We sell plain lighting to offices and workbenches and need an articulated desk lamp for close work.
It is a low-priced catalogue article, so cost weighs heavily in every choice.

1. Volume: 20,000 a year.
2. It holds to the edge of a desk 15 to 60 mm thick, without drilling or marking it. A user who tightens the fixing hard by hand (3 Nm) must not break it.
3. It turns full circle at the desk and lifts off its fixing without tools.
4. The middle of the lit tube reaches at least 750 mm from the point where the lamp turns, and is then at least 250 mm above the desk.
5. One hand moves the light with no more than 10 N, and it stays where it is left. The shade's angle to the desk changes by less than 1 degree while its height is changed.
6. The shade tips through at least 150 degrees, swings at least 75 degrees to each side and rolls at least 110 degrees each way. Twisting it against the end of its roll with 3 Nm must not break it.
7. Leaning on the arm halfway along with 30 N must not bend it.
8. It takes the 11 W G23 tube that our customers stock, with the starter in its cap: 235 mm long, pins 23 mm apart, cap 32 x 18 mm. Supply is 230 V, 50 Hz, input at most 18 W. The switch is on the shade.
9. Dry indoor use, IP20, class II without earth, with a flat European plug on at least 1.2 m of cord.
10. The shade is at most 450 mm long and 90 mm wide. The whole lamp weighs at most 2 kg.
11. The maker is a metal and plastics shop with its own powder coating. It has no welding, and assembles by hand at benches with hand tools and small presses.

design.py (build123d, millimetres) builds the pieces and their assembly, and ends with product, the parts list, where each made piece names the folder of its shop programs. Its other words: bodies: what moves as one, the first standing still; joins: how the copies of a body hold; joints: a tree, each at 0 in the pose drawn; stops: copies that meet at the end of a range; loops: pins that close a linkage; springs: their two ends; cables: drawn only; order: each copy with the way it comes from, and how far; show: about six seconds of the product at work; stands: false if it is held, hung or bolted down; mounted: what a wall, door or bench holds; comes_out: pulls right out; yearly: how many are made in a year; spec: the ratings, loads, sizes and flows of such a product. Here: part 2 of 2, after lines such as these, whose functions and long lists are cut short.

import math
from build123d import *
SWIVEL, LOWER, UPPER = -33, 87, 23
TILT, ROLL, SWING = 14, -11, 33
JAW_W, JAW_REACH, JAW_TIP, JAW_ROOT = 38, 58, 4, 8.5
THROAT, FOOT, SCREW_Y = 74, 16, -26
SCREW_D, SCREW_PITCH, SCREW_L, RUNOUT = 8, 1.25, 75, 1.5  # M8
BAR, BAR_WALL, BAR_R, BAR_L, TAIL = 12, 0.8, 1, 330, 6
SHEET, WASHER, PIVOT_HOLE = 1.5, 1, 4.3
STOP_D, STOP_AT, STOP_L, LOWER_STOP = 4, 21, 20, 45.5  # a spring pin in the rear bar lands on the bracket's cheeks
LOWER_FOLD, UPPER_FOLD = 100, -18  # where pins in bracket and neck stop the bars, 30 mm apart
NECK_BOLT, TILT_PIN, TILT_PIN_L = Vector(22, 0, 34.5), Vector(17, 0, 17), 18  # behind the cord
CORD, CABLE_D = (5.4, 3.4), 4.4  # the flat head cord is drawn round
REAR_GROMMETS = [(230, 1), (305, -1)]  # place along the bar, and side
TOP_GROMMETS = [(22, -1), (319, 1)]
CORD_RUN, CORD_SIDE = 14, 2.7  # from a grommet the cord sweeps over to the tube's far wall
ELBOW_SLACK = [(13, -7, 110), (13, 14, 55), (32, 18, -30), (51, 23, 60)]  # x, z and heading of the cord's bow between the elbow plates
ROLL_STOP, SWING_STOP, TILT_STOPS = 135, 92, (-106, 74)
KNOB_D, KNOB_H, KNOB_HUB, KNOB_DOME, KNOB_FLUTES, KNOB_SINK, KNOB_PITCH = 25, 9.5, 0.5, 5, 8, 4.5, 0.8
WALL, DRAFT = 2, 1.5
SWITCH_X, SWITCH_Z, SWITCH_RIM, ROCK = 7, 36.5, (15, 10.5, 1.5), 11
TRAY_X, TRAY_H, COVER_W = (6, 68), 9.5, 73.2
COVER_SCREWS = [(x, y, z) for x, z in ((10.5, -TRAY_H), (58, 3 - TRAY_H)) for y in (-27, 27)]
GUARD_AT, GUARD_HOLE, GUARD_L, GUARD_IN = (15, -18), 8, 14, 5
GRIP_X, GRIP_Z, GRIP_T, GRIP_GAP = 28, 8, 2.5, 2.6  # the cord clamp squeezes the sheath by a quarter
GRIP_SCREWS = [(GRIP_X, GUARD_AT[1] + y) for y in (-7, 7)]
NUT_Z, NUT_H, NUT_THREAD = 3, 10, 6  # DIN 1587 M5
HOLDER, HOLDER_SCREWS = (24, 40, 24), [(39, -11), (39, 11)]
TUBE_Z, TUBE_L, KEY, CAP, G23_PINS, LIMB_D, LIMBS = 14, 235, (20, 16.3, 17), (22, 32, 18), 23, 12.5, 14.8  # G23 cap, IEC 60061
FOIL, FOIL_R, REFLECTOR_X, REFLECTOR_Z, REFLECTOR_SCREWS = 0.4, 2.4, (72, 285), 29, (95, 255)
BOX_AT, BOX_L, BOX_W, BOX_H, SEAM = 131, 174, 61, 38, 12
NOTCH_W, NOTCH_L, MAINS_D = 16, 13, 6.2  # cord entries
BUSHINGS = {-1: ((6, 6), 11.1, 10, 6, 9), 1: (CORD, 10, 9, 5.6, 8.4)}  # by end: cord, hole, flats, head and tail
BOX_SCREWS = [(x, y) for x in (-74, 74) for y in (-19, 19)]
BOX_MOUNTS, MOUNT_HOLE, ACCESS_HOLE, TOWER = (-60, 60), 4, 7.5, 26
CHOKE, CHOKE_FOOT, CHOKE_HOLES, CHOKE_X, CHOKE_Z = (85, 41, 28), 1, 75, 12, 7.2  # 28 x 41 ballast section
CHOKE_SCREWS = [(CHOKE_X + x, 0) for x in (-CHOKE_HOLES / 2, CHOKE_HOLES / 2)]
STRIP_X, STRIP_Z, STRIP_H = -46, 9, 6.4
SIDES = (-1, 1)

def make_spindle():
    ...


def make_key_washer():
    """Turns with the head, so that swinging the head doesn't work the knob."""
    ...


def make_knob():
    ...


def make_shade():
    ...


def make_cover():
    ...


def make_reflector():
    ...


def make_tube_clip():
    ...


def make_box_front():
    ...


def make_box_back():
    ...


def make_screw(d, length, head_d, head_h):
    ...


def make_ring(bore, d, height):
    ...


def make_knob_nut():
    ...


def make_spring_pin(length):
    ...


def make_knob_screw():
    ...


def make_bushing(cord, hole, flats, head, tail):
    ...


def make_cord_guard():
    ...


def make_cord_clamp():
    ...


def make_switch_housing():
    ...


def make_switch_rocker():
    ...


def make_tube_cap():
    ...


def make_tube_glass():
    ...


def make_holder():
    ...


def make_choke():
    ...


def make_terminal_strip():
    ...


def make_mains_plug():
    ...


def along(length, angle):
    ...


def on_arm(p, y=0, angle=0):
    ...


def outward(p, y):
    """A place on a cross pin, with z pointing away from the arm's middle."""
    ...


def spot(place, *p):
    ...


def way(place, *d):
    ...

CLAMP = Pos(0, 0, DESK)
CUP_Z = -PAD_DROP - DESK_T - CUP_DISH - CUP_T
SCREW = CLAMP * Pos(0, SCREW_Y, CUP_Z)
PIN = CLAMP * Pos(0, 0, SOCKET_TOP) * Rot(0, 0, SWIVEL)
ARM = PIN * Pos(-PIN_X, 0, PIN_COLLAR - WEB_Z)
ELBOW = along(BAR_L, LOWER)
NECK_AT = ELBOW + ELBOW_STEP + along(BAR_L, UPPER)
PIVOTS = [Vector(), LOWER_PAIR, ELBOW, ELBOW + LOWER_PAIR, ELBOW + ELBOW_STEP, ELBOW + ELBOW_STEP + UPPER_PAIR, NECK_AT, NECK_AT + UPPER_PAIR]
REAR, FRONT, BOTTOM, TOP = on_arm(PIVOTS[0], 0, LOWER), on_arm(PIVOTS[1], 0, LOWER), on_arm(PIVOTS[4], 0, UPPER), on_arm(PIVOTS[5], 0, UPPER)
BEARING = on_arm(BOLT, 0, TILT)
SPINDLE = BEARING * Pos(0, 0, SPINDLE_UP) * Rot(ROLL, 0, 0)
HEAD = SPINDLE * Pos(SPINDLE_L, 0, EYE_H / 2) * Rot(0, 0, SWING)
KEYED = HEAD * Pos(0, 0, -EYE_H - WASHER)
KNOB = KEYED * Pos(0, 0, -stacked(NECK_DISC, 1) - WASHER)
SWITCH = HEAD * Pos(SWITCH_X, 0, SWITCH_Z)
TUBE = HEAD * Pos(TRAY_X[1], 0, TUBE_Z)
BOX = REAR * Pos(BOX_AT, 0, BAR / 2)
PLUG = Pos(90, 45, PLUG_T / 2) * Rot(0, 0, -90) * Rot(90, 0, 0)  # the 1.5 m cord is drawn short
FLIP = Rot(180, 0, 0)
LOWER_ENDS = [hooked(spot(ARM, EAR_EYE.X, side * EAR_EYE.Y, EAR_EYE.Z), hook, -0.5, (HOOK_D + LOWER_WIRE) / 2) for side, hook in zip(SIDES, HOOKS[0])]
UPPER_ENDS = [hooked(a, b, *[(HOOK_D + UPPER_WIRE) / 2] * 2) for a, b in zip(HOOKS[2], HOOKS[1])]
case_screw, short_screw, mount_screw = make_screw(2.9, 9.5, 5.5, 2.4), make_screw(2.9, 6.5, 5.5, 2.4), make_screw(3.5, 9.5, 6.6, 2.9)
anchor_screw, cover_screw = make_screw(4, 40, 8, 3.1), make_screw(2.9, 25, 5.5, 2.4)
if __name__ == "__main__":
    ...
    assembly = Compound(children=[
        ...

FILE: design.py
        outward(NECK_AT + TILT_PIN, TILT_PIN_L / 2) * make_spring_pin(TILT_PIN_L),  # Tilt pin-1
        SPINDLE * make_spindle(),  # Spindle-1
        KEYED * make_key_washer(),  # Key washer-1
        KNOB * make_ring(5.3, 10, WASHER),  # Knob washer-1
        KNOB * make_knob(),  # Knob-1
        KNOB * Pos(0, 0, -KNOB_SINK) * FLIP * make_knob_screw(),  # Knob screw-1

        HEAD * Pos(0, 0, NUT_Z) * make_knob_nut(),  # Knob nut-1
        HEAD * make_shade(),  # Shade-1
        HEAD * make_cover(),  # Cover-1
        *[HEAD * Pos(p) * FLIP * cover_screw for p in COVER_SCREWS],  # Cover screw
        *[HEAD * Pos(x, y, WALL + 2.5) * case_screw for x, y in HOLDER_SCREWS],  # Case screw
        *[BOX * Pos(x, y, TOWER - WALL) * FLIP * case_screw for x, y in BOX_SCREWS],  # Case screw
        *[HEAD * Pos(x, y, GRIP_Z + GRIP_T) * case_screw for x, y in GRIP_SCREWS],  # Case screw
        HEAD * Pos(0, 0, REFLECTOR_Z) * make_reflector(),  # Reflector-1
        HEAD * Pos(REFLECTOR_SCREWS[1], 0, REFLECTOR_Z - FOIL) * make_tube_clip(),  # Tube clip-1
        *[HEAD * Pos(x, 0, REFLECTOR_Z - n * FOIL) * FLIP * short_screw for n, x in enumerate(REFLECTOR_SCREWS, 1)],  # Reflector screw
        HEAD * make_holder(),  # Lamp holder-1
        TUBE * make_tube_cap(),  # Tube cap-1
        TUBE * make_tube_glass(),  # Lamp tube-1
        SWITCH * make_switch_housing(),  # Switch housing-1
        SWITCH * Location((0, 0, SWITCH_RIM[2] / 2), (0, ROCK, 0)) * make_switch_rocker(),  # Switch rocker-1
        HEAD * Pos(*GUARD_AT, -TRAY_H) * make_cord_guard(),  # Cord guard-1
        HEAD * Pos(GRIP_X, GUARD_AT[1], GRIP_Z) * make_cord_clamp(),  # Cord clamp-1
        BOX * make_box_front(),  # Box front-1
        BOX * make_box_back(),  # Box back-1
        *[BOX * Pos(x, 0, -BAR_WALL) * FLIP * mount_screw for x in BOX_MOUNTS],  # Mount screw
        BOX * Pos(CHOKE_X, 0, CHOKE_Z) * make_choke(),  # Choke-1
        *[BOX * Pos(x, y, CHOKE_Z + CHOKE_FOOT) * short_screw for x, y in CHOKE_SCREWS],  # Choke screw
        BOX * Location((STRIP_X, 0, STRIP_Z), (0, 0, 90)) * make_terminal_strip(),  # Terminal strip-1
        BOX * Pos(STRIP_X, 0, STRIP_Z + STRIP_H) * make_screw(2.2, 13, 4.2, 1.8),  # Strip screw-1
        BOX * Location((NOTCH_L - BOX_L / 2, 0, SEAM), (0, -90, 90)) * make_bushing(*BUSHINGS[-1]),  # Mains bushing-1
        BOX * Location((BOX_L / 2 - NOTCH_L, 0, SEAM), (0, 90, 90)) * make_bushing(*BUSHINGS[1]),  # Cord bushing-1
        PLUG * make_mains_plug(),  # Mains plug-1
    ])


def copies(name, *numbers):
    return [f"{name}-{n}" for n in numbers]


def pivot_parts(*pivots):
    """The screws, disc springs and nuts of these pivots."""
    return [f"Base screw-{n}" if n < 3 else f"Pivot screw-{n - 2}" for n in pivots] + copies("Pivot disc spring", *pivots) + copies("Pivot nut", *pivots)


def end_parts(first):
    """The plugs and friction washers of the bar whose plugs are first and first + 1."""
    return copies("Bar plug", first, first + 1) + copies("Friction washer", *range(2 * first - 1, 2 * first + 3))


def hinge(name, on, moves, place, axis, **more):
    return {"name": name, "type": "hinge", "on": on, "moves": moves, "at": place.position, "axis": way(place, *axis), **more}


def put(names, place, *direction, travel=40):
    return {"put": [names] if isinstance(names, str) else names, "from": way(place, *direction), "travel": travel}


def plugged(first, place):
    """The steps that fit a bar's end parts."""
    parts = end_parts(first)
    return [put(parts[0], place, *BACK), put(parts[1], place, *X), put(parts[2::2], place, *NEAR), put(parts[3::2], place, *Y)]


def group(name, first, *steps):
    return {"group": name, "steps": [{"put": [first]}, *steps]}


def cable(d, finish, *points):
    return {"d": d, "finish": finish, "through": [[body, spot(place, *p), way(place, *heading).normalized()] for body, place, p, heading in points]}


def through_bar(body, place, grommets):
    """The cord goes in at one grommet, along the tube and out at the other."""
    (x0, a), (x1, b) = grommets
    return [(body, place, (x0, 0, a * BAR / 2), (1, 0, -2 * a)), (body, place, (x0 + CORD_RUN, 0, -a * CORD_SIDE), X),
            (body, place, (x1 - CORD_RUN, 0, -b * CORD_SIDE), X), (body, place, (x1, 0, b * BAR / 2), (1, 0, 2 * b))]


def made(material, finish, **more):
    return {"material": material, "finish": finish, **more}


def unit(name, material, finish, grams, **more):
    return {"bought": name, "material": material, "finish": finish, "grams": grams, **more}


PAINT, IVORY = "#e9e6dc paint", "#f6efd6 plastic"
MADE = {
    "Clamp": made("aluminium A380", PAINT, threads=[{"male": False, "d": SCREW_D, "pitch": SCREW_PITCH, "from": [0, SCREW_Y, -THROAT - FOOT], "to": [0, SCREW_Y, -THROAT]}]),
    "Clamp screw": made("cold-heading steel C10C", "zinc steel", threads=[{"male": True, "d": SCREW_D, "pitch": SCREW_PITCH, "from": [0, 0, 0], "to": [0, 0, RUNOUT - SCREW_L]}]),
    **{name: made("steel DC01", "zinc steel") for name in ("Pressure cup", "Key washer")},
    "Swivel pin": made("cold-heading steel C10C", "zinc steel", set=True),
    **{name: made("steel DC01", PAINT) for name in ("Base bracket", "Elbow plate", "Neck plate")},
    **{name: made("mild steel S235", PAINT) for name in ("Rear bar", "Front bar", "Bottom bar", "Top bar")},
    **{name: made("PA6", "white plastic") for name in ("Bar plug", "Friction washer", "Spring sleeve")},
    **{name: made("spring steel", "zinc steel") for name in ("Lower spring", "Upper spring")},
    "Bearing half": made("PA6-GF30", IVORY),
    "Spindle": made("zinc", PAINT),
    "Knob": made("ABS", IVORY),
    **{name: made("PC V0", IVORY) for name in ("Shade", "Box front", "Box back")},
    "Cover": made("PC-ABS V0", IVORY),
    "Reflector": made("aluminium 1050-H14", "polished aluminium"),
    "Tube clip": made("stainless spring steel 301", "stainless steel", flexible=True),
}
TUBE_NAME, SWITCH_NAME = "compact fluorescent lamp G23, 11 W, 900 lm, with starter", "miniature snap-in rocker switch for a 13.5 x 8.5 cut-out, 250 V 3 A, 1-pole"
STANDARD = {
    "Tommy bar": "ISO2338 5x60", "Base screw": "ISO7045 M4x30", "Pivot screw": "ISO7045 M4x25", "Pivot nut": "ISO10511 M4", "Anchor screw": "ISO7045 M4x40",
    "Elbow anchor screw": "ISO7045 M4x45", "Anchor nut": "ISO10511 M4", "Tilt screw": "ISO7045 M5x30", "Tilt nut": "ISO7040 M5",
    "Knob washer": "ISO7089 M5", "Knob screw": "ISO4017 M5x25", "Knob nut": "DIN1587 M5", "Case screw": "TAPPING 2.9x9.5", "Choke screw": "TAPPING 2.9x6.5",
    "Cover screw": "TAPPING 2.9x25", "Reflector screw": "TAPPING 2.9x6.5", "Mount screw": "TAPPING 3.5x9.5", "Strip screw": "TAPPING 2.2x13",
}
UNITS = {
    "Jaw pad": unit("self-adhesive cork pad 35 x 43 x 1.5", "cork", "#cdb58e cork", 0.6),
    "Cup retainer": unit("push-on retaining washer for a 5 mm shaft, 11.5 x 0.25", "spring steel", "zinc steel", 0.15, flexible=True),
    "Pivot disc spring": unit("disc spring DIN 2093 A, 8 x 4.2 x 0.4, 210 N", "spring steel 51CrV4", "zinc steel", 0.11, flexible=True),
    "Neck disc spring": unit("disc spring DIN 2093 A, 10 x 5.2 x 0.5, 325 N", "spring steel 51CrV4", "zinc steel", 0.22, flexible=True),
    "Stop pin": unit("slotted spring pin ISO 8752 4 x 20, heavy duty, 11.24 kN", "spring steel", "zinc steel", 1.2),
    "Tilt pin": unit("slotted spring pin ISO 8752 4 x 18, heavy duty, 11.24 kN", "spring steel", "zinc steel", 1.1),
    "Elbow spacer": unit("spacer tube 6 x 4.3 x 14, steel", "steel", "blackened steel", 1.5),
    "Grommet": unit("rubber grommet for an 8 mm hole, 8 x 6, 0.8 mm panel", "rubber", "white rubber", 0.15, flexible=True),
    "Mains bushing": unit("strain relief bushing, hole 11.1 x 10, round cord 6", "pa6", "white plastic", 1.2),
    "Cord bushing": unit("strain relief bushing, hole 10 x 9, flat cord 5.4 x 3.4", "pa6", "white plastic", 1),
    "Cord guard": unit("bend guard sleeve, hole 8, flat cord 5.4 x 3.4", "rubber", "#e6dfc6 rubber", 0.6, flexible=True),
    "Cord clamp": unit("cord clamp, strain relief bar for two screws 14 mm apart, nylon", "pa66", "white plastic", 0.3),
    "Switch housing": unit(SWITCH_NAME, "pa66", IVORY, 1.4),
    "Switch rocker": unit(SWITCH_NAME, "pa66", IVORY, 0.5),
    "Lamp holder": unit("lamp holder G23, 250 V, 2 A, with spring clips", "pbt", "white plastic", 12),
    "Tube cap": unit(TUBE_NAME, "pbt", "white plastic", 10),
    "Lamp tube": unit(TUBE_NAME, "glass", "opal white", 22),
    "Choke": unit("magnetic ballast choke 230 V, 155 mA, loss 4 W, with thermal fuse 110 C", "steel", "grey paint", 300),
    "Terminal strip": unit("terminal strip, 2 poles, 2.5 mm2, 450 V, 24 A", "pa6", "white plastic", 4.5),
    "Mains plug": unit("European flat mains plug 2.5 A, 1.5 m round cord 2 x 0.75 mm2, class II", "pvc", "white plastic", 96),
}
X, Y, Z, BACK, NEAR, BELOW = (1, 0, 0), (0, 1, 0), (0, 0, 1), (-1, 0, 0), (0, -1, 0), (0, 0, -1)
PER_MM = 360 / SCREW_PITCH
ENTRY = BOX_L / 2 - NOTCH_L - 9  # where the sheaths end in the box
TAG_X, TAG_Z = CHOKE_X - 37, CHOKE_Z + 18  # the choke's terminals
SHEATH = (GRIP_X + 5, GUARD_AT[1], GRIP_Z - GRIP_GAP / 2)  # where the sheath ends in the head

product = {
    "name": "Clamp-on balanced-arm task lamp",
    "yearly": 20000,
    "pieces": {**{name: {"folder": name.lower().replace(" ", "_"), **piece} for name, piece in MADE.items()}, **{name: {"bought": size} for name, size in STANDARD.items()}, **UNITS},
    "bodies": {  # a spring is listed with the body of its fixed hook, and a loose washer with the body next to it
        "clamp": ["Clamp-1", "Jaw pad-1"],
        "screw": ["Clamp screw-1", "Tommy bar-1", "Cup retainer-1"],
        "cup": ["Pressure cup-1"],
        "base": ["Base bracket-1", "Swivel pin-1", "Stop pin-2", *copies("Lower spring", 1, 2), *pivot_parts(1, 2), *copies("Pivot disc spring", 9, 10)],
        "rear bar": ["Rear bar-1", "Stop pin-1", "Box front-1", "Box back-1", "Choke-1", "Terminal strip-1", "Strip screw-1", "Mains bushing-1", "Cord bushing-1",
                     *end_parts(1), *copies("Case screw", 3, 4, 5, 6), *[copy for name in ("Grommet", "Mount screw", "Choke screw") for copy in copies(name, 1, 2)]],
        "front bar": ["Front bar-1", "Anchor screw-1", "Anchor nut-1", *end_parts(3), *copies("Spring sleeve", 1, 2)],
        "elbow": ["Elbow anchor screw-1", "Elbow spacer-1", "Anchor nut-3", *copies("Upper spring", 1, 2), *copies("Elbow plate", 1, 2), *copies("Spring sleeve", 5, 6), *pivot_parts(3, 4, 5, 6)],
        "bottom bar": ["Bottom bar-1", "Anchor screw-2", "Anchor nut-2", *end_parts(5), *copies("Spring sleeve", 3, 4)],
        "top bar": ["Top bar-1", *end_parts(7), *copies("Grommet", 3, 4)],
        "neck": ["Tilt screw-1", "Tilt nut-1", "Tilt pin-1", "Stop pin-3", "Neck disc spring-1", *copies("Neck plate", 1, 2), *pivot_parts(7, 8)],
        "bearing": copies("Bearing half", 1, 2),
        "spindle": ["Spindle-1"],
        "head": ["Shade-1", "Cover-1", "Knob nut-1", "Key washer-1", "Neck disc spring-2", "Reflector-1", "Tube clip-1", "Lamp holder-1", "Tube cap-1", "Lamp tube-1",
                 "Switch housing-1", "Cord guard-1", "Cord clamp-1", *copies("Reflector screw", 1, 2), *copies("Cover screw", 1, 2, 3, 4), *copies("Case screw", 1, 2, 7, 8)],
        "knob": ["Knob-1", "Knob screw-1", "Knob washer-1"],
        "rocker": ["Switch rocker-1"],
    },

    "joins": [["Tommy bar-1", "Clamp screw-1", "press"], ["Cup retainer-1", "Clamp screw-1", "press"], ["Jaw pad-1", "Clamp-1", "glue"], ["Swivel pin-1", "Base bracket-1", "stake"],
              *[[f"Bar plug-{2 * n + k}", f"{name} bar-1", "press"] for n, name in enumerate(("Rear", "Front", "Bottom", "Top")) for k in (1, 2)],
              *[[f"Friction washer-{n}", f"Bar plug-{(n + 1) // 2}", "press"] for n in range(1, 17)],
              ["Stop pin-1", "Rear bar-1", "press"], ["Stop pin-2", "Base bracket-1", "press"], ["Stop pin-3", "Neck plate-1", "press"], ["Stop pin-3", "Neck plate-2", "press"], ["Tilt pin-1", "Neck plate-1", "press"], ["Tilt pin-1", "Neck plate-2", "press"],
              ["Knob-1", "Knob screw-1", "overmould"], ["Cover-1", "Knob nut-1", "overmould"],
              ["Switch housing-1", "Shade-1", "snap"], ["Cord guard-1", "Cover-1", "snap"], ["Tube cap-1", "Lamp holder-1", "snap"], ["Tube clip-1", "Lamp tube-1", "clamp"]],

    "joints": [
        # From the cup on the lower jaw to the end of the thread: desks of 10 to 66 mm
        {"name": "clamp screw", "type": "screw", "on": "clamp", "moves": "screw", "at": SCREW.position, "axis": Z, "pitch": SCREW_PITCH,
         "range": [(-THROAT - CUP_Z) * PER_MM, (SCREW_L - RUNOUT - THROAT - FOOT - CUP_Z) * PER_MM]},
        hinge("cup", "screw", "cup", SCREW, Z),
        hinge("swivel", "clamp", "base", PIN, Z, lifts_off=True),
        # An arm is held by the eight washers of its four pivots, which disc springs press with 210 N (420 N at the base); one is named
        hinge("lower arm", "base", "front bar", FRONT, NEAR, range=[LOWER_STOP - LOWER, LOWER_FOLD - LOWER], holds_by=["Friction washer-5", "Base bracket-1"]),
        hinge("rear pivot", "base", "rear bar", REAR, NEAR),
        hinge("elbow pivot", "front bar", "elbow", on_arm(PIVOTS[3]), NEAR),
        hinge("upper arm", "elbow", "bottom bar", BOTTOM, NEAR, range=[UPPER_FOLD - UPPER, 28], holds_by=["Friction washer-9", "Elbow plate-1"]),
        hinge("top pivot", "elbow", "top bar", TOP, NEAR),
        hinge("neck pivot", "bottom bar", "neck", on_arm(PIVOTS[6]), NEAR),
        # A disc spring presses both halves on the plates with 325 N, and on the journal with 205 N; one half is named
        hinge("tilt", "neck", "bearing", BEARING, NEAR, range=[angle - TILT for angle in TILT_STOPS], holds_by=["Bearing half-1", "Neck plate-1"]),
        hinge("roll", "bearing", "spindle", SPINDLE, X, range=[-ROLL_STOP - ROLL, ROLL_STOP - ROLL], holds_by=["Bearing half-1", "Spindle-1"]),
        # A disc spring presses the eye between cover and key washer with 325 N; the knob turns with the head
        hinge("swing", "spindle", "head", HEAD, Z, range=[-SWING_STOP - SWING, SWING_STOP - SWING], holds_by=["Cover-1", "Spindle-1"]),
        {"name": "knob", "type": "screw", "on": "head", "moves": "knob", "at": KNOB.position, "axis": way(HEAD, *BELOW), "pitch": KNOB_PITCH, "range": [0, 8 * 360], "comes_out": True},
        hinge("switch", "head", "rocker", SWITCH * Pos(0, 0, SWITCH_RIM[2] / 2), Y, range=[-2 * ROCK, 0]),
    ],
    "stops": [{"joint": "lower arm", "at": LOWER_STOP - LOWER, "between": ["Stop pin-1", "Base bracket-1"]}, {"joint": "lower arm", "at": LOWER_FOLD - LOWER, "between": ["Front bar-1", "Stop pin-2"]},
              {"joint": "upper arm", "at": UPPER_FOLD - UPPER, "between": ["Bottom bar-1", "Stop pin-3"]}, {"joint": "upper arm", "at": 28, "between": ["Top bar-1", "Elbow spacer-1"]},
              *[{"joint": "tilt", "at": angle - TILT, "between": ["Spindle-1", "Tilt pin-1"]} for angle in TILT_STOPS],
              *[{"joint": "roll", "at": side * ROLL_STOP - ROLL, "between": ["Spindle-1", f"Bearing half-{n}"]} for side, n in ((1, 1), (-1, 2))],
              *[{"joint": "swing", "at": side * SWING_STOP - SWING, "between": ["Spindle-1", "Cover-1"]} for side in SIDES]],
    "loops": [{"between": ["rear bar", "elbow"], "at": on_arm(PIVOTS[2]).position, "axis": way(ARM, *NEAR)},
              {"between": ["top bar", "neck"], "at": on_arm(PIVOTS[7]).position, "axis": way(ARM, *NEAR)}],
    "springs": [*[{"copy": f"Lower spring-{n}", "from": ["base", a], "to": ["front bar", b]} for n, (a, b) in enumerate(LOWER_ENDS, 1)],
                *[{"copy": f"Upper spring-{n}", "from": ["elbow", a], "to": ["bottom bar", b]} for n, (a, b) in enumerate(UPPER_ENDS, 1)]],
    "cables": [
        cable(MAINS_D, "white plastic", ("clamp", PLUG, (0, 0, 52), Z), ("clamp", CLAMP, (-12, 40, -70), Z), ("base", ARM, (-22, 14, -5), Z),
              ("rear bar", BOX, (-BOX_L / 2 + 4, 0, SEAM), X), ("rear bar", BOX, (-ENTRY, 0, SEAM), X)),
        cable(CABLE_D, "#eee6cc plastic", ("rear bar", BOX, (ENTRY, 0, SEAM), X), ("rear bar", BOX, (BOX_L / 2 - 7, 0, SEAM), X),
              *through_bar("rear bar", REAR, REAR_GROMMETS), *[("elbow", on_arm(ELBOW), (x, 0, z), along(1, heading)) for x, z, heading in ELBOW_SLACK],
              *through_bar("top bar", TOP, TOP_GROMMETS),
              ("neck", on_arm(NECK_AT), (6, -4, 62), (1, -0.5, 0)), ("neck", on_arm(NECK_AT), (28, -16, 40), BELOW), ("neck", on_arm(NECK_AT), (23, -18, 4), (0.25, -0.1, -1)),
              ("head", HEAD, (-21, -20, -63), X), ("head", HEAD, (*GUARD_AT, -TRAY_H - GUARD_L), (0.1, 0, 1)), ("head", HEAD, (*GUARD_AT, WALL - TRAY_H), Z),
              ("head", HEAD, (GRIP_X + 1, *SHEATH[1:]), X), ("head", HEAD, SHEATH, X)),
        # Live: terminal strip, choke with its thermal fuse, switch, holder. Neutral: terminal strip, holder. Class II, so no earth
        cable(1.8, "brown plastic", ("rear bar", BOX, (-ENTRY, 0, SEAM), X), ("rear bar", BOX, (STRIP_X - 8, 4, STRIP_Z + 3.4), X)),
        cable(1.8, "blue plastic", ("rear bar", BOX, (-ENTRY, 0, SEAM), X), ("rear bar", BOX, (STRIP_X - 8, -4, STRIP_Z + 3.4), X)),
        cable(1.8, "brown plastic", ("rear bar", BOX, (STRIP_X + 8, 4, STRIP_Z + 3.4), X), ("rear bar", BOX, (-32, 5.5, 19), Z), ("rear bar", BOX, (TAG_X, 7, TAG_Z), X)),
        cable(1.8, "brown plastic", ("rear bar", BOX, (TAG_X, 12, TAG_Z), BACK), ("rear bar", BOX, (-28, 14, 17), Y), ("rear bar", BOX, (-15, 25.5, 15), X),
              ("rear bar", BOX, (45, 25.5, 15), X), ("rear bar", BOX, (ENTRY, 0, SEAM + 1), X)),
        cable(1.8, "blue plastic", ("rear bar", BOX, (STRIP_X + 8, -4, STRIP_Z + 3.4), X), ("rear bar", BOX, (-25, -25.5, 15), X), ("rear bar", BOX, (45, -25.5, 15), X), ("rear bar", BOX, (ENTRY, 0, SEAM + 1), X)),
        cable(1.8, "brown plastic", ("head", HEAD, SHEATH, X), ("head", HEAD, (33, -16, 17), BACK), ("head", SWITCH, (0, -1, -15), Y)),
        cable(1.8, "brown plastic", ("head", SWITCH, (5, 0, -15), X), ("head", TUBE, (-HOLDER[0], G23_PINS / 2, 0), X)),
        cable(1.8, "blue plastic", ("head", HEAD, SHEATH, X), ("head", TUBE, (-HOLDER[0], -G23_PINS / 2, 0), X)),
    ],
    "order": [  # the head cord is pulled through each bar before its grommets and plugs go in, and each housing is wired before it is shut; the steps leave that out
        {"put": ["Clamp-1"]}, put("Jaw pad-1", CLAMP, *BELOW, travel=8), put("Clamp screw-1", CLAMP, *BELOW, travel=80), put("Pressure cup-1", CLAMP, *Z, travel=8),
        {"put": ["Cup retainer-1"], "path": [[0, 0, 8], [0, -JAW_REACH, 0]]},  # in at the clamp's mouth, and down onto the screw's tip
        put("Tommy bar-1", CLAMP, *X, travel=60),
        group("base", "Base bracket-1", put("Swivel pin-1", ARM, *BELOW), put("Stop pin-2", ARM, *NEAR)), put("@base", ARM, *Z),
        group("rear", "Rear bar-1", put("Stop pin-1", REAR, *NEAR), put("Grommet-1", REAR, *Z), put("Grommet-2", REAR, *BELOW), *plugged(1, REAR),
              put("Box front-1", BOX, *Z), put(copies("Mount screw", 1, 2), BOX, *BELOW), put(["Choke-1", "Terminal strip-1"], BOX, *Z), put([*copies("Choke screw", 1, 2), "Strip screw-1"], BOX, *Z),
              put(["Mains bushing-1", "Cord bushing-1"], BOX, *Z), put("Box back-1", BOX, *Z), put(copies("Case screw", 3, 4, 5, 6), BOX, *BELOW)),
        group("front", "Front bar-1", *plugged(3, FRONT)), group("bottom", "Bottom bar-1", *plugged(5, BOTTOM)),
        group("top", "Top bar-1", put("Grommet-3", TOP, *BELOW), put("Grommet-4", TOP, *Z), *plugged(7, TOP)),
        put("@rear", REAR, *X, travel=70), put("@front", FRONT, *X, travel=70), put(copies("Base screw", 1, 2), ARM, *NEAR),
        put(copies("Pivot disc spring", 1, 2), ARM, *Y), put(copies("Pivot disc spring", 9, 10), ARM, *Y), put(copies("Pivot nut", 1, 2), ARM, *Y),
        put("Elbow plate-1", ARM, *NEAR), put(copies("Pivot screw", 1, 2, 3, 4), ARM, *NEAR), put("@bottom", ARM, *Y), put("@top", ARM, *Y), put("Elbow spacer-1", ARM, *Y),
        put("Elbow plate-2", ARM, *Y), put(copies("Pivot disc spring", 3, 4, 5, 6), ARM, *Y), put(copies("Pivot nut", 3, 4, 5, 6), ARM, *Y),
        put("Neck plate-1", ARM, *NEAR), put([*copies("Pivot screw", 5, 6), "Tilt screw-1"], ARM, *NEAR),
        put("Bearing half-1", ARM, *Y), put("Spindle-1", ARM, *Y), put("Bearing half-2", ARM, *Y), put("Neck plate-2", ARM, *Y),
        put([*copies("Pivot disc spring", 7, 8), "Neck disc spring-1"], ARM, *Y), put([*copies("Pivot nut", 7, 8), "Tilt nut-1"], ARM, *Y), put(["Tilt pin-1", "Stop pin-3"], ARM, *Y),
        group("cover", "Knob nut-1", put("Cover-1", HEAD, *Z), put("Lamp holder-1", HEAD, *Z), put("Cord guard-1", HEAD, *BELOW), put("Cord clamp-1", HEAD, *Z), put(copies("Case screw", 1, 2, 7, 8), HEAD, *Z)),
        group("head", "Shade-1", put(["Switch housing-1", "Switch rocker-1"], HEAD, *Z), put("Reflector-1", HEAD, *BELOW), put("Tube clip-1", HEAD, *BELOW),
              put(copies("Reflector screw", 1, 2), HEAD, *BELOW), put("@cover", HEAD, *BELOW), put(copies("Cover screw", 1, 2, 3, 4), HEAD, *BELOW),
              {"put": ["Tube cap-1", "Lamp tube-1"], "path": [way(HEAD, KEY[0] + 1, 0, 0), way(HEAD, 0, 0, -40)]}),
        group("knob", "Knob screw-1", put("Knob-1", HEAD, *BELOW)),
        put("@head", HEAD, *Z), *[put(name, HEAD, *BELOW) for name in ("Key washer-1", "Neck disc spring-2", "Knob washer-1", "@knob")],
        put(copies("Spring sleeve", 1, 3, 5), ARM, *NEAR), put([*copies("Anchor screw", 1, 2), "Elbow anchor screw-1"], ARM, *NEAR, travel=50),
        put(copies("Spring sleeve", 2, 4, 6), ARM, *Y), put(copies("Anchor nut", 1, 2, 3), ARM, *Y),
        # The springs are stretched and hooked on, and the plug comes with its cord; both are put straight in place
        put(["Lower spring-1", "Upper spring-1"], ARM, *NEAR), put(["Lower spring-2", "Upper spring-2"], ARM, *Y), put("Mains plug-1", CLAMP, *Z),
    ],
    "show": [{"move": {"switch": -2 * ROCK}, "seconds": 0.4}, {"move": {"lower arm": -35, "upper arm": -10, "swing": -SWING, "roll": -ROLL, "tilt": -TILT}, "seconds": 1.6},
             {"move": {"switch": 0}, "seconds": 0.3}, {"light": True, "seconds": 0.5},
             {"move": {"swivel": -40, "lower arm": 10, "upper arm": -40}, "seconds": 1.6}, {"move": {"swivel": 0, "lower arm": 0, "upper arm": 0, "roll": 0, "tilt": 0}, "seconds": 1.5}],
    "stands": False,
    "mounted": ["Clamp-1"],
    "spec": {"volts": 230, "watts": 15, "ip": 20, "grams": 1800,
             "loads": [{"joint": "lower arm", "newtons": 30}, {"joint": "roll", "newton_metres": 3}, {"joint": "clamp screw", "newton_metres": 3}]},
}
